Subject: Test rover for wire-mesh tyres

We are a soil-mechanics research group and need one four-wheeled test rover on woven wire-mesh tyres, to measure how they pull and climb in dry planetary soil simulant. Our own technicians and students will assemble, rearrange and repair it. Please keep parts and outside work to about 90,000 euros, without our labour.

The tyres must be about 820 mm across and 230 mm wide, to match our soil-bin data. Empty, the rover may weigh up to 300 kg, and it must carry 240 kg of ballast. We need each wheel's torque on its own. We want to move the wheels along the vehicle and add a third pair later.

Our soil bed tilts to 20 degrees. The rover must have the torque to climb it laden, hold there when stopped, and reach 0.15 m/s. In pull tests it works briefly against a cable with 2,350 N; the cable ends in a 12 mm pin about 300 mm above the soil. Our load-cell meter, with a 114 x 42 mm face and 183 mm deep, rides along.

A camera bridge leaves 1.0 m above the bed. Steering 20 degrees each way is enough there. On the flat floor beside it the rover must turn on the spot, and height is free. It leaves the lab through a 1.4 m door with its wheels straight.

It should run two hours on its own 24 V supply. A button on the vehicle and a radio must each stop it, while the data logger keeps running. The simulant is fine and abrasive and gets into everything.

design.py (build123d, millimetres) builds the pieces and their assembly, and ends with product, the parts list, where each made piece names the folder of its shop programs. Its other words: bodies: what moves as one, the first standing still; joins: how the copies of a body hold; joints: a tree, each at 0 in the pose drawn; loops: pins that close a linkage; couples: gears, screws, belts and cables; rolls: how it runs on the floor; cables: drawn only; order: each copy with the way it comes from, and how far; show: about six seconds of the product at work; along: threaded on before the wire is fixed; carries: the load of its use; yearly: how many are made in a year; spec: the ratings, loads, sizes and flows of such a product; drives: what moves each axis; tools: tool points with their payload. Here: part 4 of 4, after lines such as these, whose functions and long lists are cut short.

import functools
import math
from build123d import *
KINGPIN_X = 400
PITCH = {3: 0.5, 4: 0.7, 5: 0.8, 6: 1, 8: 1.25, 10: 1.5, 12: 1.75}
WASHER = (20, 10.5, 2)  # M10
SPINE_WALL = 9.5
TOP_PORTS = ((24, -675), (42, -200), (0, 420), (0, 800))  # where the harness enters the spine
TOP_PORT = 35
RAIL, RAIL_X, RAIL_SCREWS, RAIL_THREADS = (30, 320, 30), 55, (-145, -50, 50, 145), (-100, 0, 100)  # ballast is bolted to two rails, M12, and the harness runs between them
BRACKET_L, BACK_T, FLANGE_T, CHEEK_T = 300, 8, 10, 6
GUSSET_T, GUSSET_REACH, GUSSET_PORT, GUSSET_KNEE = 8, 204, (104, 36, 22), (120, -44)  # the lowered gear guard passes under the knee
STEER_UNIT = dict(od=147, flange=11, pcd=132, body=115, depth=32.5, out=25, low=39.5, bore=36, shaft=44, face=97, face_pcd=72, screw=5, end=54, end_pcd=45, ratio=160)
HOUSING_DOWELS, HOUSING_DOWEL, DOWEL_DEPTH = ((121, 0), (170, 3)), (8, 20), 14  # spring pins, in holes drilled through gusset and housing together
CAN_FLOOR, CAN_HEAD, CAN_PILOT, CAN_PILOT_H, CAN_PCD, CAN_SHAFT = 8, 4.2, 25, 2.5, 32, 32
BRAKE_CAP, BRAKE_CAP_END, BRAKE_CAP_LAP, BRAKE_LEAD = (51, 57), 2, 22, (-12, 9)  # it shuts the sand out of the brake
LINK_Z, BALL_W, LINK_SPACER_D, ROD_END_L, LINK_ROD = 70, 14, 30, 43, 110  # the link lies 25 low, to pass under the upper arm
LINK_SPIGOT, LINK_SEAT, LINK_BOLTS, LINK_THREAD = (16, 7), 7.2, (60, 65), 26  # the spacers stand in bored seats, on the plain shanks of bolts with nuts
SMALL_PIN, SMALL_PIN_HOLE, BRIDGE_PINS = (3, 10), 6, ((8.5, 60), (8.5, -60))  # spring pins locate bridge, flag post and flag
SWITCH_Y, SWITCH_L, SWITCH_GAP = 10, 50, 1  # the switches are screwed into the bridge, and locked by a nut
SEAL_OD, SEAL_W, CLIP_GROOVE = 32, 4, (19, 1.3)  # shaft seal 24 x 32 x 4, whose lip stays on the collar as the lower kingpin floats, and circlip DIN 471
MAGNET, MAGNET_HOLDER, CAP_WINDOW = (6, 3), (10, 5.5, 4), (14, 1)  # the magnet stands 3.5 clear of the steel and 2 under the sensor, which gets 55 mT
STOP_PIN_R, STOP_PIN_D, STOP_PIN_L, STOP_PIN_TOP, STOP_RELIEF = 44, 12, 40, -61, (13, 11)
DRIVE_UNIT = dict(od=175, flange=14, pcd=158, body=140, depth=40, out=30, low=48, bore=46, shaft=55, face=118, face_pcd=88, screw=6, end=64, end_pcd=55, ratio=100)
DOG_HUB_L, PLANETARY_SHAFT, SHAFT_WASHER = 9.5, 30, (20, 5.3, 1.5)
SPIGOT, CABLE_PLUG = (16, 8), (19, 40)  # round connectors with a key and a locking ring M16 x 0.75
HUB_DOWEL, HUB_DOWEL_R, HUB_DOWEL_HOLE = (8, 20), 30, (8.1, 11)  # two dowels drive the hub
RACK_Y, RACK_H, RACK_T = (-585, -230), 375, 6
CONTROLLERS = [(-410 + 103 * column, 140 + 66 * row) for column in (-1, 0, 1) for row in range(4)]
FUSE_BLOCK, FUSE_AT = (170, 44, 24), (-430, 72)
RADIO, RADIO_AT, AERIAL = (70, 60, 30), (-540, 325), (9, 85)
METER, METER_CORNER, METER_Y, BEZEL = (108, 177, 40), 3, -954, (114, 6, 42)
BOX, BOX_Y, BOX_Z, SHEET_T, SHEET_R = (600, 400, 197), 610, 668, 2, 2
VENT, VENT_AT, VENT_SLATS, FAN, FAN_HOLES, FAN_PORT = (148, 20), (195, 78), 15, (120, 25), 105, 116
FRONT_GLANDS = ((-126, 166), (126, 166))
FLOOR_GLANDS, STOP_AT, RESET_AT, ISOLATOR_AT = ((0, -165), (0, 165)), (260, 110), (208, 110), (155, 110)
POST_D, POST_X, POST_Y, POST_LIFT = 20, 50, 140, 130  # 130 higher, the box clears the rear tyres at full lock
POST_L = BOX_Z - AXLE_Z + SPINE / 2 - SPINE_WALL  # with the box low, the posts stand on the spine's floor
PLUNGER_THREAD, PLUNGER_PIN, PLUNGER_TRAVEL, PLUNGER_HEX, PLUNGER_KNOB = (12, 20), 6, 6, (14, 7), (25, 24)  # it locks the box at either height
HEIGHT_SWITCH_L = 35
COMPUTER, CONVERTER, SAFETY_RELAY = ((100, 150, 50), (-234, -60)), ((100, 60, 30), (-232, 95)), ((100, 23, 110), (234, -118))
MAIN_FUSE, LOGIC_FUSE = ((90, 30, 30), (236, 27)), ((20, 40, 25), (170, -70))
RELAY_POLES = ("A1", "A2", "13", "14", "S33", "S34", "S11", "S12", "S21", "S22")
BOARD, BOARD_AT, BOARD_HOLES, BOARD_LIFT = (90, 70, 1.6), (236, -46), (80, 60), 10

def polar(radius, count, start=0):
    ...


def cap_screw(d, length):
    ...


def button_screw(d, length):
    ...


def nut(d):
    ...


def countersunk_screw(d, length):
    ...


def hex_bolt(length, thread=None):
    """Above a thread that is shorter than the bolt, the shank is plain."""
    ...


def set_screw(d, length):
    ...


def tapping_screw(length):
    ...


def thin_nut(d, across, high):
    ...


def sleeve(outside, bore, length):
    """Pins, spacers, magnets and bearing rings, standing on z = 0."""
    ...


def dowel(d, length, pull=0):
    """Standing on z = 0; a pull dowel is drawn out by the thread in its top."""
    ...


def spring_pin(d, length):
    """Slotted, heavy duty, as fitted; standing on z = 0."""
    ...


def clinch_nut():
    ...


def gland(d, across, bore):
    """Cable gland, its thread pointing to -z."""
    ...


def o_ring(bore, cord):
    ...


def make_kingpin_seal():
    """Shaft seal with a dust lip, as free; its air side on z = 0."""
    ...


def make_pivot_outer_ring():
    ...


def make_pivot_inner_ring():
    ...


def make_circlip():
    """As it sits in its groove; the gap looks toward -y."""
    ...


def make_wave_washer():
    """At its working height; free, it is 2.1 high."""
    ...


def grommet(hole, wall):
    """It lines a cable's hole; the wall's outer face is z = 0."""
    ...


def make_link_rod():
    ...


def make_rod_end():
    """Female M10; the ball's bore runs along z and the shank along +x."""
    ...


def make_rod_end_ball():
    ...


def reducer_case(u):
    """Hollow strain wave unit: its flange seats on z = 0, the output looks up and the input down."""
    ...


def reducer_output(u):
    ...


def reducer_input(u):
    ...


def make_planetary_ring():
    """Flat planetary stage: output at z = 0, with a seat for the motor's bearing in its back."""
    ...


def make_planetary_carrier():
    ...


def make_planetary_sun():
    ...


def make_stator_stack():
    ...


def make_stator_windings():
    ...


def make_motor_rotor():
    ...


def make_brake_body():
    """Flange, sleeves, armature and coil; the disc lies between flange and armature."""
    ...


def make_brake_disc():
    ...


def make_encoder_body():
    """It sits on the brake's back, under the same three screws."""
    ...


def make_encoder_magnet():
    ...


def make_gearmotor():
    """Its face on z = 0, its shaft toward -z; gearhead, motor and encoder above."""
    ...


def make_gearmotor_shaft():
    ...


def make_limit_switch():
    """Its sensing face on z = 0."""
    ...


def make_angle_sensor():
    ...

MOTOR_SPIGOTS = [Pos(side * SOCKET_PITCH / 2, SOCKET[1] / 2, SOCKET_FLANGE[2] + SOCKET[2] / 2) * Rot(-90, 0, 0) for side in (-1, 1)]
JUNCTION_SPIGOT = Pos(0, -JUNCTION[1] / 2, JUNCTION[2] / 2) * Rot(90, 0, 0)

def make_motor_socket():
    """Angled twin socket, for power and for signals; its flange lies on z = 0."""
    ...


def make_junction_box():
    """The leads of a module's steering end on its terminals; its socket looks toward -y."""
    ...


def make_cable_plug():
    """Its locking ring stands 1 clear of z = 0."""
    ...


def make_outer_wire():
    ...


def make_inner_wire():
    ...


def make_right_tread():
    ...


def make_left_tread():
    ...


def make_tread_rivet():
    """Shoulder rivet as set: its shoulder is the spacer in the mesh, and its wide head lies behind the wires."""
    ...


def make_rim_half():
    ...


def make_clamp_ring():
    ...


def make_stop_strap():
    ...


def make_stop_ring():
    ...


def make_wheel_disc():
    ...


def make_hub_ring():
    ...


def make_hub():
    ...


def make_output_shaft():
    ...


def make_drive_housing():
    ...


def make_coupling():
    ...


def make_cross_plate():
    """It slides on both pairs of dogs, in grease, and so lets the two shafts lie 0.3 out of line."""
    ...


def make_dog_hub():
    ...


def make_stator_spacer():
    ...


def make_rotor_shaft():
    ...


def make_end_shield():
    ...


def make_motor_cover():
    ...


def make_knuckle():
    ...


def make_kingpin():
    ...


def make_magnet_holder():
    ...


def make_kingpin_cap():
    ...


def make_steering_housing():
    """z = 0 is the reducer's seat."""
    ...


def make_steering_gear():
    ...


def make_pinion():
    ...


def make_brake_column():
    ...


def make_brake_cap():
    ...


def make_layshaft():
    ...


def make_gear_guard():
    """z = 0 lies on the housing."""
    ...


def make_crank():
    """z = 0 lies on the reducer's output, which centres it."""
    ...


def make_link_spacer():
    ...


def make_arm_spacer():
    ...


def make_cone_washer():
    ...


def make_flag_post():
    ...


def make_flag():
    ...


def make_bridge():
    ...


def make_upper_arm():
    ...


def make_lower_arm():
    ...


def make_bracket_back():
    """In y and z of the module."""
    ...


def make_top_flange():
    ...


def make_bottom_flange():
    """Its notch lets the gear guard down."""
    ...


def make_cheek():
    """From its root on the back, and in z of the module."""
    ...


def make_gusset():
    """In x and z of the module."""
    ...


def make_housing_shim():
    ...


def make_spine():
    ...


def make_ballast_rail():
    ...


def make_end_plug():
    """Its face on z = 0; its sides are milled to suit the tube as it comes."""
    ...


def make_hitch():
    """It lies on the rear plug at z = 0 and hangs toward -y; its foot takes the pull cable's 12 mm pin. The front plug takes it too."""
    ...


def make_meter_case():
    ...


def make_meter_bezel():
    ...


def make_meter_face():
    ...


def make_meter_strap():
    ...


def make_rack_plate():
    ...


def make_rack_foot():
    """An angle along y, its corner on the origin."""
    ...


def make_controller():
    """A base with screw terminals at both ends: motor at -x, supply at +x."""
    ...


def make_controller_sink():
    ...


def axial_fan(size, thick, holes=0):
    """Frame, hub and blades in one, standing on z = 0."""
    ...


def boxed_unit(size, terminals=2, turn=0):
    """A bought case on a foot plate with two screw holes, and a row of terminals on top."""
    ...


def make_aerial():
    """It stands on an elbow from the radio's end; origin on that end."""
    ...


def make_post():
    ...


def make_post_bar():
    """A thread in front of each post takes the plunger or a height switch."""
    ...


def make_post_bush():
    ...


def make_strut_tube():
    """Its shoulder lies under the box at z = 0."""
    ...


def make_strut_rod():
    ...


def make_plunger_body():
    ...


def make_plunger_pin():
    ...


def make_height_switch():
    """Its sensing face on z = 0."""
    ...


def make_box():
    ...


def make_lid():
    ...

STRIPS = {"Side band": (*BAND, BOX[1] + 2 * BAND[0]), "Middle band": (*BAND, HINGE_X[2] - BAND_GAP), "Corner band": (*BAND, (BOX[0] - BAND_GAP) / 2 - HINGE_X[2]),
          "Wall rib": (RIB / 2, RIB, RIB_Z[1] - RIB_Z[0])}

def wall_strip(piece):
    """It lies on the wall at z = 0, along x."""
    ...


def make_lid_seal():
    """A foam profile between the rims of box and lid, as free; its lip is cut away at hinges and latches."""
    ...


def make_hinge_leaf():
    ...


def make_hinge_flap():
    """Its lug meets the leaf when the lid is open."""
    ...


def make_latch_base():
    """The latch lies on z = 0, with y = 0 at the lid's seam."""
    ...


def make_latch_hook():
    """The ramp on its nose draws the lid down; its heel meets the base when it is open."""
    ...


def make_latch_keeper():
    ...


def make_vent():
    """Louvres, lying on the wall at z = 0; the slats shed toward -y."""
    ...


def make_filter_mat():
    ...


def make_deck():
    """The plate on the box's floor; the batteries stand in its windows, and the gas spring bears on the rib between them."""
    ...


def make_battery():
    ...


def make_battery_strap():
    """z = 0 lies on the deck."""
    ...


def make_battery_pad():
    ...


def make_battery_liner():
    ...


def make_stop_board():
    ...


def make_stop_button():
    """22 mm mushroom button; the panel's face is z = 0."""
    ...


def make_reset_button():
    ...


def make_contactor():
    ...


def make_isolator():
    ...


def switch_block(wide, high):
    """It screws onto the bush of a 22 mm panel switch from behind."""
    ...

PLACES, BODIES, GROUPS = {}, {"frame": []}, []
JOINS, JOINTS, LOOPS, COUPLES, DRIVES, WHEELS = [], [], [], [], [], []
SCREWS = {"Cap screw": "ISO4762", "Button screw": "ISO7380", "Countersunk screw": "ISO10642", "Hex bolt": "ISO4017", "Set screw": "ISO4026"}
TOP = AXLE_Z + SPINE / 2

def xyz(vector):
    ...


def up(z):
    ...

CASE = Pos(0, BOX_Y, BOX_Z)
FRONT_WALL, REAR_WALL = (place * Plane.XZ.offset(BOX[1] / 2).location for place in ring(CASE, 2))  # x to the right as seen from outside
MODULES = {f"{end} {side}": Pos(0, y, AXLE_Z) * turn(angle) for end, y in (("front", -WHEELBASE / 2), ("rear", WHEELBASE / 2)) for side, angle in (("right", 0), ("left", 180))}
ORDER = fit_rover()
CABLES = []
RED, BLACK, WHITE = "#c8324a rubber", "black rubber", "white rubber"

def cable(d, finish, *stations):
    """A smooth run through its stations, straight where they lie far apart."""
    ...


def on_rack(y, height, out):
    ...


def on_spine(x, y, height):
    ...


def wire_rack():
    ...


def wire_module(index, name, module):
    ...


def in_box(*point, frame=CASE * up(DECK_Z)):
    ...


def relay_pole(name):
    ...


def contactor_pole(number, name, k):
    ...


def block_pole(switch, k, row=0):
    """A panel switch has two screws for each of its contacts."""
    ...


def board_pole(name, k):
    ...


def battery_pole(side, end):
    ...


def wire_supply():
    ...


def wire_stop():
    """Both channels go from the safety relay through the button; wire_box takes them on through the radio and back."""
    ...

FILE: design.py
def wire_box():
    def snake(height):
        """Slack in the spine, which is drawn out as the box rises."""
        return [on_spine(42 * (-1) ** k, 300 - 80 * k, height) for k in range(5)]

    def through_floor(x, y):
        return [in_box(x, y, z, frame=CASE) for z in (60, 10, -45)]

    live, minus = contactor_pole(1, "main", 1), battery_pole(-1, 1)
    feeds = ((-1, RED, [live, (*live[:2], 95), (225, 0, 150), (176, -120, 150), (110, -150, 150)]), (1, BLACK, [minus, (-100, 50, minus[2] + 5), (-60, -60, minus[2] + 6), (-24, -140, minus[2] - 4)]))
    (_, down), (port_x, port_y), end = FLOOR_GLANDS[0], TOP_PORTS[1], FUSE_AT[0] + FUSE_BLOCK[0] / 2
    for k, finish, start in feeds:
        u = -3.1 * k
        cable(6, finish, *(in_box(*point) for point in start), *through_floor(u, down), on_spine(u, TOP_PORTS[2][1], 40), on_spine(u, TOP_PORTS[2][1], -14), on_spine(u, TOP_PORTS[2][1] - 50, -90),
              *snake(u - 105), on_spine(port_x + u - 8, port_y + 55, -78), on_spine(port_x + u, port_y - 8, -24), on_spine(port_x + u, port_y - 8, 15), on_rack(port_y - 55, FUSE_AT[1] - 12 * k, 22), on_rack(end, FUSE_AT[1] - 12 * k, 16))
    (_, down), far, bus = FLOOR_GLANDS[1], TOP_PORTS[3][1], board_pole("brake bus", 0.5)
    cable(6, BLACK, in_box(*bus), in_box(*bus[:2], 50), in_box(215, 50, 105), in_box(165, 126, 88), in_box(90, 138, 85), *through_floor(0, down),
          on_spine(0, far, 40), on_spine(0, far, -14), on_spine(20, far - 70, -115), on_spine(20, 400, -125), *snake(-125), on_spine(20, port_y + 80, -105), on_spine(port_x, port_y + 10, -28), on_spine(port_x, port_y + 10, 15),
          on_spine(10, port_y + 2, 70), on_rack(RACK_Y[1] - 30, 130, -20), on_rack(RADIO_AT[0] + 90, RADIO_AT[1] - 15, -20), on_rack(RADIO_AT[0] + RADIO[0] / 2, RADIO_AT[1], -20))

    def out_in_front(d, gland, spot, start, end):
        """Through a front gland, down in a loop that lets the box rise, and between the ballast rails."""
        (x, z), (u, v), side = gland, spot, math.copysign(1, gland[0])
        wall = [(x + 6 * u, z + 4 + v, -48), (x + u, z + v, -20), (x + u, z + v, 26), (x - 16 + 6 * u, z - 24, 40 + v), (x - 40 - 22 * side + 10 * u, z - 88, 25 + v)]
        spine = [(64 * side, 385, 110), (66 * side, 310, 20), (31 * side, 200, 8), (31 * side, -RAIL[1] / 2, 8), (68 * side, -235, 22), (66 * side, -380, 14)]
        cable(d, BLACK, *(in_box(*point) for point in start), *(in_box(*point, frame=FRONT_WALL) for point in wall), *(on_spine(a + u, b, c + v) for a, b, c in spine), *end)

    def to_radio(k):
        y, height = RADIO_AT[0] + 26 - 13 * k, RADIO_AT[1] - RADIO[1] / 2
        return [on_spine(-50, -490 - 3 * k, 70), on_rack(y, height - 40, -28), on_rack(y, height, -28)]

    def from_computer(k):
        x, y = COMPUTER[1][0] + 20 * k - 20, COMPUTER[1][1] - 60
        return [(x, y, COMPUTER[0][2]), (x, y, 85), (x + 30, y - 12, 140)]

    out_in_front(2.5, FRONT_GLANDS[0], (0, 0), from_computer(0), to_radio(0))
    remote = (block_pole(STOP_AT, 1, 0), relay_pole("S12"), block_pole(STOP_AT, 1, 1), relay_pole("S22"))
    for k, (screw, spot) in enumerate(zip(remote, polar(2.2, 4, 45))):
        out_in_front(1.5, FRONT_GLANDS[0], spot, [screw, (*screw[:2], 160), (215, -122, 186 + 2 * k), (140, -132, 186 + 2 * k), (-70, -132, 176 + 2 * k)], to_radio(k + 1))
    for k, u in ((1, -1.3), (2, 1.3)):
        meter = [on_spine(56 + u, -715, 8), on_spine(24 + 4 * u, METER_Y + METER[1] + 24, 16), on_spine(20 + 4 * u, METER_Y + METER[1], 18)]
        out_in_front(2.5, FRONT_GLANDS[1], (u, 0), [*from_computer(k), (60, -126, 156 + 3 * k)], meter)


wire_rack()
for number, (corner, frame) in enumerate(MODULES.items()):
    wire_module(number, corner, frame)
wire_supply()
wire_stop()
wire_box()

# ---- Product
ALUMINIUM, SHEET, TITANIUM, STEEL, SHAFT_STEEL = "aluminium 6061-T6", "aluminium 5052-H32", "titanium grade 2", "steel C45", "alloy steel 42CrMo4"
DRAB = "#6f675e paint"
WHEEL_SCREWS = {"Button screw M4x12": DRAB, **dict.fromkeys(("Button screw M5x14", "Button screw M5x16", "Button screw M8x25", "Cap screw M8x30"), "blackened steel")}
DRIVE_REDUCER = "strain wave reducer, hollow unit 40, 100 to 1, 265 N m, bore 46"
STEER_REDUCER = "strain wave reducer, hollow unit 32, 160 to 1, 178 N m, bore 36"
PLANETARY = "flat planetary gearbox 70, 5 to 1, 8 N m"
MOTOR = "frameless brushless motor kit 70 x 10, 24 V 200 W, 0.75 N m, with Hall sensors"
GEARMOTOR = "planetary gear motor 42, 24 V 75 W, 3.7 to 1, 0.6 N m, with encoder"
BRAKE = "spring-applied brake 0.5 N m, 24 V 5 W, bore 6, 46 x 27, flange"
ENCODER = "magnetic encoder kit, 1024 lines, 5 V, bore 6"
PIVOT_BEARING = "spherical plain bearing GE 20 UK-2RS, 20 x 35 x 16, PTFE lined"
ROD_END = "female rod end M10, right-hand, bore 10"
CONTROLLER_UNIT = "motor controller 24 V 20 A with CAN, brake output, keyed plug-in terminals, heat sink and 40 mm fan"
HINGE_UNIT = "torque hinge 34 x 40, stainless, 1.5 N m, with a stop at 110 degrees"
LATCH_UNIT = "over-centre draw latch 36 x 64 with a detent, stainless, 300 N"
METER_UNIT = "load cell panel meter 114 x 42, 12 V 2 W"
RADIO_UNIT = "radio modem with two-channel remote stop contacts and a 12-way hub for CAN and 24 V, 12 V 2 W, with aerial"
STRUT_UNIT = f"gas spring 8/18, stroke {POST_LIFT}, 350 N, threaded ends M8 and M6"
PLUNGER_UNIT = "index plunger M12x1.5, pin 6, travel 6, no rest position"


def made(folder, material, finish=None):
    return {"folder": folder, "material": material, "finish": finish or material}


def bought(name, material, grams, finish=None, threads=()):
    return {"bought": name, "material": material, "finish": finish or material, "grams": grams, "threads": list(threads)}


def threads(d, spots, start, end, male=False, pitch=None):
    return [{"male": male, "d": d, "pitch": pitch or PITCH[d], "from": xyz((*spot, start)), "to": xyz((*spot, end))} for spot in spots]


def output_threads(u):
    return threads(u["screw"], polar(u["face_pcd"] / 2, 12), u["out"], u["out"] - 2 * u["screw"])


def input_threads(u):
    return threads(4, polar(u["end_pcd"] / 2, 6), -u["low"], 6.6 - u["low"])


def spigot_threads(*places):
    return [{"male": True, "d": SPIGOT[0], "pitch": 0.75, "from": xyz(place.position), "to": xyz((place * up(SPIGOT[1])).position)} for place in places]


def copies(piece, shape):
    return [place * shape for place in PLACES[piece]]


PIECES = {
    "Spine": made("spine", ALUMINIUM),
    "End plug": made("end_plug", ALUMINIUM),
    "Hitch": made("hitch", "structural steel S355", "zinc steel"),
    "Ballast rail": made("ballast_rail", ALUMINIUM),
    "Bracket back": made("bracket_back", ALUMINIUM),
    "Top flange": made("top_flange", ALUMINIUM),
    "Bottom flange": made("bottom_flange", ALUMINIUM),
    "Cheek": made("cheek", ALUMINIUM),
    "Gusset": made("gusset", ALUMINIUM),
    "Housing shim": made("housing_shim", "stainless steel 304"),
    "Upper arm": made("upper_arm", ALUMINIUM),
    "Lower arm": made("lower_arm", ALUMINIUM),
    "Arm spacer": made("arm_spacer", ALUMINIUM),
    "Cone washer": made("cone_washer", SHAFT_STEEL, "zinc steel"),
    "Steering housing": made("steering_housing", ALUMINIUM),
    "Steering gear": made("steering_gear", STEEL),
    "Pinion": made("pinion", STEEL),
    "Brake column": made("brake_column", ALUMINIUM),
    "Brake cap": made("brake_cap", ALUMINIUM),
    "Layshaft": made("layshaft", STEEL),
    "Gear guard": made("gear_guard", "PA12", "light grey plastic"),
    "Crank": made("crank", ALUMINIUM),
    "Link spacer": made("link_spacer", SHAFT_STEEL, "zinc steel"),
    "Flag post": made("flag_post", ALUMINIUM),
    "Flag": made("flag", "galvanised steel DX51D"),
    "Bridge": made("bridge", ALUMINIUM),
    "Knuckle": made("knuckle", ALUMINIUM),
    "Kingpin": made("kingpin", SHAFT_STEEL),
    "Kingpin cap": made("kingpin_cap", ALUMINIUM),
    "Magnet holder": made("magnet_holder", ALUMINIUM),
    "Drive housing": made("drive_housing", ALUMINIUM),
    "Coupling": made("coupling", STEEL),
    "Cross plate": made("cross_plate", "phosphor bronze"),
    "Dog hub": made("dog_hub", STEEL),
    "Stator spacer": made("stator_spacer", ALUMINIUM),
    "Rotor shaft": made("rotor_shaft", STEEL),
    "End shield": made("end_shield", ALUMINIUM),
    "Motor cover": made("motor_cover", ALUMINIUM),
    "Output shaft": made("output_shaft", SHAFT_STEEL),
    "Hub": made("hub", ALUMINIUM, DRAB),
    "Hub ring": made("hub_ring", ALUMINIUM, "black paint"),
    "Wheel disc": made("wheel_disc", SHEET, DRAB),
    "Rim half": made("rim_half", SHEET, DRAB),
    "Clamp ring": made("clamp_ring", SHEET),
    "Stop ring": made("stop_ring", TITANIUM),
    "Stop strap": made("stop_strap", TITANIUM),
    "Outer wire": made("outer_wire", "spring steel", "zinc steel"),
    "Inner wire": made("inner_wire", "spring steel", "zinc steel"),
    "Right tread": made("right_tread", TITANIUM),
    "Left tread": made("left_tread", TITANIUM),
    "Rack plate": made("rack_plate", ALUMINIUM),
    "Rack foot": made("rack_foot", ALUMINIUM),
    "Post bar": made("post_bar", ALUMINIUM),
    "Post": made("post", ALUMINIUM),
    "Box": made("box", SHEET, "white paint"),
    **{piece: made(piece.lower().replace(" ", "_"), ALUMINIUM, "white paint") for piece in STRIPS},
    "Lid": made("lid", SHEET, "#8a90a0 paint"),
    "Vent": made("vent", "PA12", "#b8c2cc plastic"),
    "Deck": made("deck", ALUMINIUM),
    "Battery strap": made("battery_strap", SHEET),
    "Meter strap": made("meter_strap", SHEET),
    "Stop board": made("stop_board", "FR4", "green plastic"),
    "Tread rivet": {**bought("shoulder rivet 4 x 7.5, head 13", "brass", 2.5), "set": True},
    "Drive reducer case": bought(DRIVE_REDUCER, "alloy steel", 5236, "grey steel"),
    "Drive reducer output": bought(DRIVE_REDUCER, "bearing steel", 1540, threads=output_threads(DRIVE_UNIT)),
    "Drive reducer input": bought(DRIVE_REDUCER, "alloy steel", 660, threads=input_threads(DRIVE_UNIT)),
    "Steering reducer case": bought(STEER_REDUCER, "alloy steel", 3060, "grey steel"),
    "Steering reducer output": bought(STEER_REDUCER, "bearing steel", 900, threads=output_threads(STEER_UNIT)),
    "Steering reducer input": bought(STEER_REDUCER, "alloy steel", 400, threads=input_threads(STEER_UNIT)),
    "Planetary ring": bought(PLANETARY, "alloy steel", 270),
    "Planetary carrier": bought(PLANETARY, "alloy steel", 150, threads=threads(5, [(0, 0)], -PLANETARY_SHAFT, 12 - PLANETARY_SHAFT)),
    "Planetary sun": bought(PLANETARY, "alloy steel", 8),
    "Stator stack": bought(MOTOR, "electrical steel", 89, "grey steel"),
    "Stator windings": bought(MOTOR, "copper", 103),
    "Motor rotor": bought(MOTOR, "steel", 72),
    "Brake body": bought(BRAKE, "steel", 180, "zinc steel"),
    "Brake disc": bought(BRAKE, "steel", 13),
    "Encoder body": bought(ENCODER, "PBT", 8, "black plastic"),
    "Encoder magnet": bought(ENCODER, "ferrite", 3, "black plastic"),
    "Gearmotor": bought(GEARMOTOR, "steel", 900, "zinc steel", threads(4, polar(CAN_PCD / 2, 4, 45), 0, 8)),
    "Gearmotor shaft": bought(GEARMOTOR, "steel", 20),
    "Bearing 608 outer ring": {"bought": "BEARING 608"},
    "Bearing 608 inner ring": {"bought": "BEARING 608"},
    "Bearing 688 outer ring": {"bought": "BEARING 688"},
    "Bearing 688 inner ring": {"bought": "BEARING 688"},
    "Pivot outer ring": bought(PIVOT_BEARING, "bearing steel 100Cr6", 35),
    "Pivot inner ring": bought(PIVOT_BEARING, "bearing steel 100Cr6", 30),
    "Circlip": {**bought("shaft circlip DIN 471 20 x 1.2, groove 19 x 1.3", "spring steel", 1.3, "blackened steel"), "flexible": True},
    "Wave washer": {**bought("wave spring washer for bearing 608, 21.6 x 17.8 x 0.3, 30 N", "spring steel", 0.3), "flexible": True},
    "Kingpin seal": bought(f"shaft seal 24 x 32 x {SEAL_W}, with dust lip, NBR", "rubber NBR", 3, "black rubber"),
    "Cover seal": {"bought": "ORING 66x1.5"},
    "Rod end": bought(ROD_END, "steel", 55, "zinc steel", [{"male": False, "d": 10, "pitch": 1.5, "from": [ROD_END_L, 0, 0], "to": [ROD_END_L - 20, 0, 0]}]),
    "Rod end ball": bought(ROD_END, "bearing steel", 17),
    "Link rod": {"bought": f"ROD M10x{LINK_ROD}"},
    "Stop pin": bought(f"hardened dowel pin {STOP_PIN_D} m6 x {STOP_PIN_L}, steel, ISO 8734", "hardened steel, 60 HRC", 35, "ground steel"),
    "Spring pin 8x20": bought("slotted spring pin ISO 8752 8 x 20, heavy duty, 42.76 kN", "spring steel", 4.6),
    "Spring pin 3x10": {**bought("slotted spring pin ISO 8752 3 x 10, heavy duty, 6.32 kN", "spring steel", 0.33), "flexible": True},
    "Hub dowel": bought("hardened dowel pin 8 m6 x 20, steel, ISO 8734", "hardened steel, 60 HRC", 8, "ground steel"),
    "Shaft washer": bought("large washer 5.3 x 20 x 1.5, steel", "steel", 3.4, "zinc steel"),
    **{f"Link bolt M10x{length}": bought(f"hexagon bolt with plain shank, ISO 4014 M10 x {length}, class 10.9", "alloy steel", 12 + 0.6 * length, "zinc steel",
                                         threads(10, [(0, 0)], LINK_THREAD - length, -length, True)) for length in LINK_BOLTS},
    "Brake seal": {"bought": "ORING 43.5x1.5"},
    "Brake grommet": bought(f"rubber grommet for a {BRAKE_LEAD[1]} mm hole, {BRAKE_CAP_END} mm wall", "rubber", 0.7, "black rubber"),
    "Motor socket": bought("angled twin motor socket, 4 poles of 20 A and 12 of 3 A, keyed, with flange seal, IP67", "zinc", 70, "nickel", spigot_threads(*MOTOR_SPIGOTS)),
    "Junction box": bought("junction box 50 x 24 x 24 with sealed lead entries and a keyed socket of 3 + 12 poles, IP67", "PBT", 45, "light grey plastic", spigot_threads(JUNCTION_SPIGOT)),
    **{f"{piece} plug": bought(f"round cable plug, {poles}, keyed, IP67", "PA6", 22, "white plastic", threads(SPIGOT[0], [(0, 0)], 1, SPIGOT[1], False, 0.75))
       for piece, poles in (("Power", "4 poles of 20 A"), ("Signal", "12 poles of 3 A"), ("Steering", "3 poles of 14 A and 12 of 3 A"))},
    "Station dowel": {"bought": f"ISO2338 6x{2 * BACK_T}"},
    "Sensor magnet": bought("disc magnet 6 x 3, NdFeB N42, magnetised across its diameter", "neodymium", 0.6, "nickel"),
    "Angle sensor": bought("absolute magnetic angle sensor, 12 bit, 30 to 70 mT, 5 V, sealed", "PBT", 20, "#b9b4a8 plastic"),
    "Limit switch": bought("inductive proximity switch M8 x 1, 3 mm, 24 V, normally closed", "stainless steel", 15, threads=threads(8, [(0, 0)], 0, SWITCH_L, True, 1)),
    "Switch nut": {"bought": "ISO4035 M8x1"},
    "Gland M12": bought("cable gland M12 x 1.5, with an insert for up to five thin cables", "PA6", 4, "white plastic", threads(12, [(0, 0)], 0, -8, True, 1.5)),
    "Gland M20": bought("cable gland M20 x 1.5, with insert for two cables of 5 to 6, and a plug", "PA6", 9, "white plastic", threads(20, [(0, 0)], 0, -8, True, 1.5)),
    "Gland nut M12": bought("gland lock nut M12 x 1.5", "PA6", 1, "white plastic", threads(12, [(0, 0)], 0, 5, False, 1.5)),
    "Gland nut M20": bought("gland lock nut M20 x 1.5", "PA6", 2, "white plastic", threads(20, [(0, 0)], 0, 6, False, 1.5)),
    "Meter case": bought(METER_UNIT, "aluminium", 550),
    "Meter bezel": bought(METER_UNIT, "ABS", 15, "#b0a48c plastic"),
    "Meter face": bought(METER_UNIT, "acrylic", 8, "#6e2832 plastic"),
    "Controller": bought(CONTROLLER_UNIT, "PBT", 110, "#26221f plastic"),
    "Controller sink": bought(CONTROLLER_UNIT, "aluminium", 40),
    "Controller fan": bought(CONTROLLER_UNIT, "PBT", 14, "black plastic"),
    "Fuse block": bought("fuse block, 12 ways of 20 A, 32 V, with return bus", "PBT", 260, "#5a3a2a plastic"),
    "Radio": bought(RADIO_UNIT, "aluminium", 150, "#4a5560 paint"),
    "Aerial": bought(RADIO_UNIT, "TPE", 12, "#1e9be6 plastic"),
    "Hinge leaf": bought(HINGE_UNIT, "stainless steel 304", 14),
    "Hinge flap": bought(HINGE_UNIT, "stainless steel 304", 11),
    "Latch base": bought(LATCH_UNIT, "stainless steel 304", 9),
    "Latch hook": bought(LATCH_UNIT, "stainless steel 304", 15),
    "Latch keeper": bought("keeper for a draw latch, 36 x 18, stainless", "stainless steel 304", 10),
    "Spine grommet": bought(f"rubber grommet for a {TOP_PORT} mm hole, {SPINE_WALL} mm wall", "rubber", 6, "black rubber"),
    "Gusset grommet": bought(f"split rubber grommet for a {GUSSET_PORT[2]} mm hole, {GUSSET_T} mm wall", "rubber", 3, "black rubber"),
    "Lid seal": bought("enclosure gasket 600 x 400, EPDM foam, self-adhesive", "foam", 25, "dark grey rubber"),
    "Battery pad": bought("EPDM foam pad 40 x 40 x 4.5, self-adhesive", "foam", 1, "dark grey rubber"),
    "Box fan": bought("fan 120 x 25, 24 V 3 W", "PBT", 130, "black plastic"),
    "Battery liner": bought("EPDM foam strip 6 x 3, self-adhesive", "foam", 2, "dark grey rubber"),
    "Battery": bought("lithium iron phosphate battery 12.8 V 100 Ah, with 100 A protection board (BMS) and thermistor", "ABS", 10500, "black plastic"),
    "Computer": bought("fanless computer and data logger with CAN, 12 V 15 W", "aluminium", 900),
    "Converter": bought("DC converter 24 V to 12 V, 60 W", "aluminium", 280),
    "Contactor": bought("DC contactor 100 A with a normally closed mirror contact, coil 24 V 6 W", "PBT", 380, "black plastic"),
    "Safety relay": bought("two-channel safety relay with monitored reset, 24 V 2 W, force-guided contacts 6 A", "PA6", 190, "yellow plastic"),
    "Reset button": bought("push button 22 mm, flush", "PA6", 20, "blue plastic", threads(22, [(0, 0)], 0, -13, True, 1.5)),
    "Reset block": bought("contact block for a 22 mm push button, normally open, 24 V 3 A", "PA6", 30, "dark grey plastic", threads(22, [(0, 0)], -SHEET_T, -SHEET_T - 12, False, 1.5)),
    "Filter mat": bought("dust filter mat 140 x 140 x 15, fine grade, corners notched", "felt", 6, "white felt"),
    "Post bush": bought("polymer plain bush 20 x 23 x 20", "acetal (POM)", 3, "dark grey plastic"),
    "Gas spring tube": bought(STRUT_UNIT, "steel", 130, "black paint", threads(8, [(0, 0)], 0, 17, True)),
    "Gas spring rod": bought(STRUT_UNIT, "steel", 125, "chrome", threads(6, [(0, 0)], -POST_L, -POST_L - 9, True)),
    "Plunger body": bought(PLUNGER_UNIT, "zinc steel", 16, threads=threads(12, [(0, 0)], -1, -PLUNGER_THREAD[1], True, 1.5)),
    "Plunger pin": bought(PLUNGER_UNIT, "steel pin, blackened, with a pa6 knob", 16, "black"),
    "Height switch": bought("magnetic reed switch M12 x 1.5, normally open, 24 V 0.5 A", "brass", 20, "nickel", threads(12, [(0, 0)], 0, HEIGHT_SWITCH_L, True, 1.5)),
    "Height magnet": {"bought": "MAGNET 6x3"},
    "Thin nut M12": {"bought": "ISO4035 M12x1.5"},
    "Main fuse": bought("fuse holder with 80 A strip fuse, 32 V", "PBT", 90, "black plastic"),
    "Logic fuse": bought("fuse holder with 7.5 A blade fuse, 32 V", "PBT", 20, "black plastic"),
    "Stop button": bought("emergency stop button 22 mm, mushroom 40, twist release", "PA6", 35, "red plastic", threads(22, [(0, 0)], 0, -13, True, 1.5)),
    "Isolator": bought("battery isolator knob 22 mm", "PA6", 25, "black plastic", threads(22, [(0, 0)], 0, -13, True, 1.5)),
    "Contact block": bought("contact block for a 22 mm stop button, two normally closed contacts, 24 V 3 A", "PA6", 30, "dark grey plastic", threads(22, [(0, 0)], -SHEET_T, -SHEET_T - 12, False, 1.5)),
    "Isolator body": bought("battery isolator 100 A, 32 V, for a 22 mm hole", "PA6", 130, "dark grey plastic", threads(22, [(0, 0)], -SHEET_T, -SHEET_T - 12, False, 1.5)),
    "Board spacer": bought(f"spacer sleeve 6 x 3.2 x {BOARD_LIFT}, nylon", "PA6", 0.3, "white plastic"),
    "Clinch nut M4": {"bought": "CLINCH M4"},
    "Washer M10": {"bought": "ISO7089 M10"},
    "Thin nut M10": {"bought": "ISO4035 M10"},
    **{f"Nut M{d}": {"bought": f"ISO4032 M{d}"} for d in (5, 6, 8, 10)},
    **{piece: {"bought": f"TAPPING {piece.split()[-1]}"} for piece in PLACES if piece.startswith("Tapping screw")},
    **{piece: {"bought": piece.replace(kind, standard), "finish": WHEEL_SCREWS.get(piece, "zinc steel")} for piece in PLACES for kind, standard in SCREWS.items() if piece.startswith(kind)},
}


def steer(front, rear):
    return {f"{name} steer": front if name.startswith("front") else rear for name in MODULES}


def set_box(height):
    return [{"move": {"plunger": PLUNGER_TRAVEL}, "seconds": 0.1}, {"move": {"box lift": height}, "seconds": 0.6}, {"move": {"plunger": 0}, "seconds": 0.1}]


SPOT_TURN = {f"{name} steer": round(math.degrees(math.atan(place.position.Y / (place * Pos(KINGPIN_X, 0)).position.X)), 1) for name, place in MODULES.items()}

product = {
    "name": "Four-wheeled planetary test rover",
    "yearly": 1,
    "pieces": PIECES,
    "bodies": BODIES,
    "joins": JOINS,  # screws and nuts are set with threadlocker, and the knuckle's two faces with sealant; these aren't listed
    "joints": JOINTS,  # the module stations are bolted settings, not joints
    "loops": LOOPS,
    "couples": COUPLES,
    "drives": DRIVES,
    "rolls": {"along": [0, 1, 0], "wheels": WHEELS},
    "tools": [{"on": "Ballast rail-1", "at": [0, 0, TOP + RAIL[2]], "payload_kg": 240}],
    "carries": [{"on": ["Ballast rail-1", "Ballast rail-2"], "newtons": 2350}],
    # Rails: 24 V, 52 A rated (1250 W) and 80 A peak, from two 12.8 V 100 Ah batteries in series (2560 Wh), through main fuse, isolator and two contactors, by two 10 mm2 leads to the fuse block;
    #   24 V 5 A from the isolator through the logic fuse to the stop board (its 5 A fuse feeds safety relay, box fan, coils, brakes) and the converter's input; 12 V 2 A from its output to computer, radio and meter.
    #   The batteries are charged at their terminals, with the lid open.
    # Each controller (24 V 20 A, with its own fan) has a red and a black 2.5 mm2 lead from the fuse block, and a white lead with CAN and the brake bus from the radio's hub.
    #   Four are spare, for two more modules.
    # Wheel motor: a red cable of 3 x 1.5 mm2; its Hall sensors, encoder and brake: a black 5 mm cable; both from its controller, inside the spine and through the bracket to two plugs on the knuckle.
    # Steering gearmotor with encoder: a black 5 mm lead; steering brake and angle sensor: a black 3 mm lead each; limit and height switches: a white 2 mm lead each;
    #   all to the module's junction box, and from its plug by one 8 mm cable to the steering controller.
    # A limit switch enables the controller for its direction. At the rear it is fed, through diodes in the junction box, by the outer switch on its side or by the height switch,
    #   so that the wheel goes past 22 degrees only with the box up.
    # Stop: each of the safety relay's two channels runs through a contact of the stop button and then one of the radio. By way of the stop board the relay feeds both contactors' coils
    #   and, by a black 6 mm cable to the hub, the brake bus (1.7 A; 2.5 A with six modules). It closes again only on the reset button, and only if both mirror contacts show that the contactors have opened.
    # Thin cables through the front glands: supply and data from the computer to radio and meter, and the four cores of the remote stop.
    "cables": CABLES,
    "order": ORDER,  # the wires are threaded through one another by hand, round the stop frame
    "show": [
        {"move": {"roll": 700}, "seconds": 1.5},
        {"move": steer(35, -20), "seconds": 0.7},
        {"move": steer(0, 0), "seconds": 0.6},
        *set_box(POST_LIFT),
        {"move": SPOT_TURN, "seconds": 1.2},
        {"move": steer(0, 0), "seconds": 1},
        *set_box(0),
        {"move": {"roll": 0}, "seconds": 1.2},
    ],
    "spec": {"grams": 240000, "volts": 24, "run_hours": 2, "loads": [{"on": "Hitch-1", "newtons": 2350, "way": [0, 1, 0]}]},  # the hitch's load is a short pull against a held cable; sand gives about 1400 N
}

if __name__ == "__main__":
    assembly = Compound(children=[
        *copies("Spine", make_spine()),  # Spine
        *copies("End plug", make_end_plug()),  # End plug
        *copies("Hitch", make_hitch()),  # Hitch
        *copies("Ballast rail", make_ballast_rail()),  # Ballast rail
        *copies("Bracket back", make_bracket_back()),  # Bracket back
        *copies("Top flange", make_top_flange()),  # Top flange
        *copies("Bottom flange", make_bottom_flange()),  # Bottom flange
        *copies("Cheek", make_cheek()),  # Cheek
        *copies("Gusset", make_gusset()),  # Gusset
        *copies("Housing shim", make_housing_shim()),  # Housing shim
        *copies("Upper arm", make_upper_arm()),  # Upper arm
        *copies("Lower arm", make_lower_arm()),  # Lower arm
        *copies("Arm spacer", make_arm_spacer()),  # Arm spacer
        *copies("Cone washer", make_cone_washer()),  # Cone washer
        *copies("Steering housing", make_steering_housing()),  # Steering housing
        *copies("Steering gear", make_steering_gear()),  # Steering gear
        *copies("Pinion", make_pinion()),  # Pinion
        *copies("Brake column", make_brake_column()),  # Brake column
        *copies("Brake cap", make_brake_cap()),  # Brake cap
        *copies("Layshaft", make_layshaft()),  # Layshaft
        *copies("Gear guard", make_gear_guard()),  # Gear guard
        *copies("Crank", make_crank()),  # Crank
        *copies("Link spacer", make_link_spacer()),  # Link spacer
        *copies("Flag post", make_flag_post()),  # Flag post
        *copies("Flag", make_flag()),  # Flag
        *copies("Bridge", make_bridge()),  # Bridge
        *copies("Knuckle", make_knuckle()),  # Knuckle
        *copies("Kingpin", make_kingpin()),  # Kingpin
        *copies("Kingpin cap", make_kingpin_cap()),  # Kingpin cap
        *copies("Magnet holder", make_magnet_holder()),  # Magnet holder
        *copies("Drive housing", make_drive_housing()),  # Drive housing
        *copies("Coupling", make_coupling()),  # Coupling
        *copies("Cross plate", make_cross_plate()),  # Cross plate
        *copies("Dog hub", make_dog_hub()),  # Dog hub
        *copies("Stator spacer", make_stator_spacer()),  # Stator spacer
        *copies("Rotor shaft", make_rotor_shaft()),  # Rotor shaft

        *copies("End shield", make_end_shield()),  # End shield
        *copies("Motor cover", make_motor_cover()),  # Motor cover
        *copies("Output shaft", make_output_shaft()),  # Output shaft
        *copies("Hub", make_hub()),  # Hub
        *copies("Hub ring", make_hub_ring()),  # Hub ring
        *copies("Wheel disc", make_wheel_disc()),  # Wheel disc
        *copies("Rim half", make_rim_half()),  # Rim half
        *copies("Clamp ring", make_clamp_ring()),  # Clamp ring
        *copies("Stop ring", make_stop_ring()),  # Stop ring
        *copies("Stop strap", make_stop_strap()),  # Stop strap
        *copies("Outer wire", make_outer_wire()),  # Outer wire
        *copies("Inner wire", make_inner_wire()),  # Inner wire
        *copies("Right tread", make_right_tread()),  # Right tread
        *copies("Left tread", make_left_tread()),  # Left tread
        *copies("Rack plate", make_rack_plate()),  # Rack plate
        *copies("Rack foot", make_rack_foot()),  # Rack foot
        *copies("Post bar", make_post_bar()),  # Post bar
        *copies("Post", make_post()),  # Post
        *copies("Box", make_box()),  # Box
        *copies("Side band", wall_strip("Side band")),  # Side band
        *copies("Middle band", wall_strip("Middle band")),  # Middle band
        *copies("Corner band", wall_strip("Corner band")),  # Corner band
        *copies("Wall rib", wall_strip("Wall rib")),  # Wall rib
        *copies("Lid", make_lid()),  # Lid
        *copies("Vent", make_vent()),  # Vent
        *copies("Deck", make_deck()),  # Deck
        *copies("Battery strap", make_battery_strap()),  # Battery strap
        *copies("Meter strap", make_meter_strap()),  # Meter strap
        *copies("Stop board", make_stop_board()),  # Stop board
        *copies("Tread rivet", make_tread_rivet()),  # Tread rivet
        *copies("Drive reducer case", reducer_case(DRIVE_UNIT)),  # Drive reducer case
        *copies("Drive reducer output", reducer_output(DRIVE_UNIT)),  # Drive reducer output
        *copies("Drive reducer input", reducer_input(DRIVE_UNIT)),  # Drive reducer input
        *copies("Steering reducer case", reducer_case(STEER_UNIT)),  # Steering reducer case
        *copies("Steering reducer output", reducer_output(STEER_UNIT)),  # Steering reducer output
        *copies("Steering reducer input", reducer_input(STEER_UNIT)),  # Steering reducer input
        *copies("Planetary ring", make_planetary_ring()),  # Planetary ring
        *copies("Planetary carrier", make_planetary_carrier()),  # Planetary carrier
        *copies("Planetary sun", make_planetary_sun()),  # Planetary sun
        *copies("Stator stack", make_stator_stack()),  # Stator stack
        *copies("Stator windings", make_stator_windings()),  # Stator windings
        *copies("Motor rotor", make_motor_rotor()),  # Motor rotor
        *copies("Brake body", make_brake_body()),  # Brake body
        *copies("Brake disc", make_brake_disc()),  # Brake disc
        *copies("Encoder body", make_encoder_body()),  # Encoder body
        *copies("Encoder magnet", make_encoder_magnet()),  # Encoder magnet
        *copies("Gearmotor", make_gearmotor()),  # Gearmotor
        *copies("Gearmotor shaft", make_gearmotor_shaft()),  # Gearmotor shaft
        *copies("Bearing 608 outer ring", sleeve(22, 12.7, 7)),  # Bearing 608 outer ring
        *copies("Bearing 608 inner ring", sleeve(12.5, 8, 7)),  # Bearing 608 inner ring
        *copies("Bearing 688 outer ring", sleeve(16, 10.8, 5)),  # Bearing 688 outer ring
        *copies("Bearing 688 inner ring", sleeve(10.6, 8, 5)),  # Bearing 688 inner ring
        *copies("Pivot outer ring", make_pivot_outer_ring()),  # Pivot outer ring
        *copies("Pivot inner ring", make_pivot_inner_ring()),  # Pivot inner ring
        *copies("Circlip", make_circlip()),  # Circlip
        *copies("Wave washer", make_wave_washer()),  # Wave washer
        *copies("Kingpin seal", make_kingpin_seal()),  # Kingpin seal
        *copies("Cover seal", o_ring(66, 1.5)),  # Cover seal
        *copies("Rod end", make_rod_end()),  # Rod end
        *copies("Rod end ball", make_rod_end_ball()),  # Rod end ball
        *copies("Link rod", make_link_rod()),  # Link rod
        *copies("Stop pin", dowel(STOP_PIN_D, STOP_PIN_L)),  # Stop pin
        *copies("Spring pin 8x20", spring_pin(*HOUSING_DOWEL)),  # Spring pin 8x20
        *copies("Spring pin 3x10", spring_pin(*SMALL_PIN)),  # Spring pin 3x10
        *copies("Hub dowel", dowel(*HUB_DOWEL)),  # Hub dowel
        *copies("Shaft washer", sleeve(*SHAFT_WASHER)),  # Shaft washer
        *copies("Brake seal", o_ring(43.5, 1.5)),  # Brake seal
        *copies("Brake grommet", grommet(BRAKE_LEAD[1], BRAKE_CAP_END)),  # Brake grommet
        *copies("Motor socket", make_motor_socket()),  # Motor socket
        *copies("Junction box", make_junction_box()),  # Junction box
        *copies("Power plug", make_cable_plug()),  # Power plug
        *copies("Signal plug", make_cable_plug()),  # Signal plug
        *copies("Steering plug", make_cable_plug()),  # Steering plug
        *copies("Station dowel", sleeve(6, 0, 2 * BACK_T)),  # Station dowel
        *copies("Sensor magnet", sleeve(MAGNET[0], 0, MAGNET[1])),  # Sensor magnet
        *copies("Angle sensor", make_angle_sensor()),  # Angle sensor
        *copies("Limit switch", make_limit_switch()),  # Limit switch
        *copies("Switch nut", thin_nut(8, 13, 4)),  # Switch nut
        *copies("Gland M12", gland(12, 15, 6.5)),  # Gland M12
        *copies("Gland M20", gland(20, 24, 13)),  # Gland M20
        *copies("Gland nut M12", thin_nut(12, 17, 5)),  # Gland nut M12
        *copies("Gland nut M20", thin_nut(20, 26, 6)),  # Gland nut M20
        *copies("Meter case", make_meter_case()),  # Meter case
        *copies("Meter bezel", make_meter_bezel()),  # Meter bezel
        *copies("Meter face", make_meter_face()),  # Meter face
        *copies("Controller", make_controller()),  # Controller
        *copies("Controller sink", make_controller_sink()),  # Controller sink
        *copies("Controller fan", axial_fan(40, 10)),  # Controller fan
        *copies("Fuse block", boxed_unit(FUSE_BLOCK, len(CONTROLLERS))),  # Fuse block
        *copies("Radio", boxed_unit(RADIO, 0, 90)),  # Radio
        *copies("Aerial", make_aerial()),  # Aerial
        *copies("Hinge leaf", make_hinge_leaf()),  # Hinge leaf
        *copies("Hinge flap", make_hinge_flap()),  # Hinge flap
        *copies("Latch base", make_latch_base()),  # Latch base
        *copies("Latch hook", make_latch_hook()),  # Latch hook
        *copies("Latch keeper", make_latch_keeper()),  # Latch keeper
        *copies("Spine grommet", grommet(TOP_PORT, SPINE_WALL)),  # Spine grommet
        *copies("Gusset grommet", grommet(GUSSET_PORT[2], GUSSET_T)),  # Gusset grommet
        *copies("Lid seal", make_lid_seal()),  # Lid seal
        *copies("Battery pad", make_battery_pad()),  # Battery pad
        *copies("Box fan", axial_fan(*FAN, FAN_HOLES)),  # Box fan
        *copies("Battery liner", make_battery_liner()),  # Battery liner
        *copies("Battery", make_battery()),  # Battery
        *copies("Computer", boxed_unit(COMPUTER[0], 2, 90)),  # Computer
        *copies("Converter", boxed_unit(CONVERTER[0], 4, 90)),  # Converter
        *copies("Contactor", make_contactor()),  # Contactor
        *copies("Safety relay", boxed_unit(SAFETY_RELAY[0], len(RELAY_POLES), 90)),  # Safety relay
        *copies("Reset button", make_reset_button()),  # Reset button
        *copies("Reset block", switch_block(30, 38)),  # Reset block
        *copies("Filter mat", make_filter_mat()),  # Filter mat
        *copies("Post bush", make_post_bush()),  # Post bush
        *copies("Gas spring tube", make_strut_tube()),  # Gas spring tube
        *copies("Gas spring rod", make_strut_rod()),  # Gas spring rod
        *copies("Plunger body", make_plunger_body()),  # Plunger body
        *copies("Plunger pin", make_plunger_pin()),  # Plunger pin
        *copies("Height switch", make_height_switch()),  # Height switch
        *copies("Height magnet", sleeve(MAGNET[0], 0, MAGNET[1])),  # Height magnet
        *copies("Thin nut M12", thin_nut(12, 18, 6)),  # Thin nut M12
        *copies("Main fuse", boxed_unit(MAIN_FUSE[0], 2, 90)),  # Main fuse
        *copies("Logic fuse", boxed_unit(LOGIC_FUSE[0], 2, 90)),  # Logic fuse
        *copies("Stop button", make_stop_button()),  # Stop button
        *copies("Isolator", make_isolator()),  # Isolator
        *copies("Contact block", switch_block(30, 38)),  # Contact block
        *copies("Isolator body", switch_block(46, 38)),  # Isolator body
        *copies("Board spacer", sleeve(6, 3.2, BOARD_LIFT)),  # Board spacer
        *copies("Clinch nut M4", clinch_nut()),  # Clinch nut M4
        *copies("Washer M10", sleeve(*WASHER)),  # Washer M10
        *copies("Thin nut M10", thin_nut(10, 16, 5)),  # Thin nut M10
        *copies("Button screw M3x8", button_screw(3, 8)),  # Button screw M3x8
        *copies("Button screw M4x6", button_screw(4, 6)),  # Button screw M4x6
        *copies("Button screw M4x12", button_screw(4, 12)),  # Button screw M4x12
        *copies("Button screw M5x14", button_screw(5, 14)),  # Button screw M5x14
        *copies("Button screw M5x16", button_screw(5, 16)),  # Button screw M5x16
        *copies("Button screw M6x16", button_screw(6, 16)),  # Button screw M6x16
        *copies("Button screw M6x20", button_screw(6, 20)),  # Button screw M6x20
        *copies("Button screw M8x25", button_screw(8, 25)),  # Button screw M8x25
        *copies("Cap screw M3x10", cap_screw(3, 10)),  # Cap screw M3x10
        *copies("Cap screw M3x16", cap_screw(3, 16)),  # Cap screw M3x16
        *copies("Cap screw M3x35", cap_screw(3, 35)),  # Cap screw M3x35
        *copies("Cap screw M4x8", cap_screw(4, 8)),  # Cap screw M4x8
        *copies("Cap screw M4x10", cap_screw(4, 10)),  # Cap screw M4x10
        *copies("Cap screw M4x35", cap_screw(4, 35)),  # Cap screw M4x35
        *copies("Cap screw M4x40", cap_screw(4, 40)),  # Cap screw M4x40
        *copies("Cap screw M5x10", cap_screw(5, 10)),  # Cap screw M5x10
        *copies("Cap screw M5x20", cap_screw(5, 20)),  # Cap screw M5x20
        *copies("Cap screw M5x25", cap_screw(5, 25)),  # Cap screw M5x25
        *copies("Cap screw M6x16", cap_screw(6, 16)),  # Cap screw M6x16
        *copies("Cap screw M6x25", cap_screw(6, 25)),  # Cap screw M6x25
        *copies("Cap screw M6x50", cap_screw(6, 50)),  # Cap screw M6x50
        *copies("Cap screw M6x70", cap_screw(6, 70)),  # Cap screw M6x70
        *copies("Cap screw M6x80", cap_screw(6, 80)),  # Cap screw M6x80
        *copies("Cap screw M8x25", cap_screw(8, 25)),  # Cap screw M8x25
        *copies("Cap screw M8x30", cap_screw(8, 30)),  # Cap screw M8x30
        *copies("Countersunk screw M6x20", countersunk_screw(6, 20)),  # Countersunk screw M6x20
        *copies("Countersunk screw M6x40", countersunk_screw(6, 40)),  # Countersunk screw M6x40
        *copies("Link bolt M10x60", hex_bolt(LINK_BOLTS[0], LINK_THREAD)),  # Link bolt M10x60
        *copies("Link bolt M10x65", hex_bolt(LINK_BOLTS[1], LINK_THREAD)),  # Link bolt M10x65
        *copies("Hex bolt M10x50", hex_bolt(50)),  # Hex bolt M10x50
        *copies("Hex bolt M10x65", hex_bolt(65)),  # Hex bolt M10x65
        *copies("Nut M5", nut(5)),  # Nut M5
        *copies("Nut M6", nut(6)),  # Nut M6
        *copies("Nut M8", nut(8)),  # Nut M8
        *copies("Nut M10", nut(10)),  # Nut M10
        *copies("Set screw M4x6", set_screw(4, 6)),  # Set screw M4x6
        *copies("Set screw M6x12", set_screw(6, 12)),  # Set screw M6x12
        *copies("Tapping screw 3.9x13", tapping_screw(13)),  # Tapping screw 3.9x13
        *copies("Tapping screw 3.9x38", tapping_screw(38)),  # Tapping screw 3.9x38
    ])
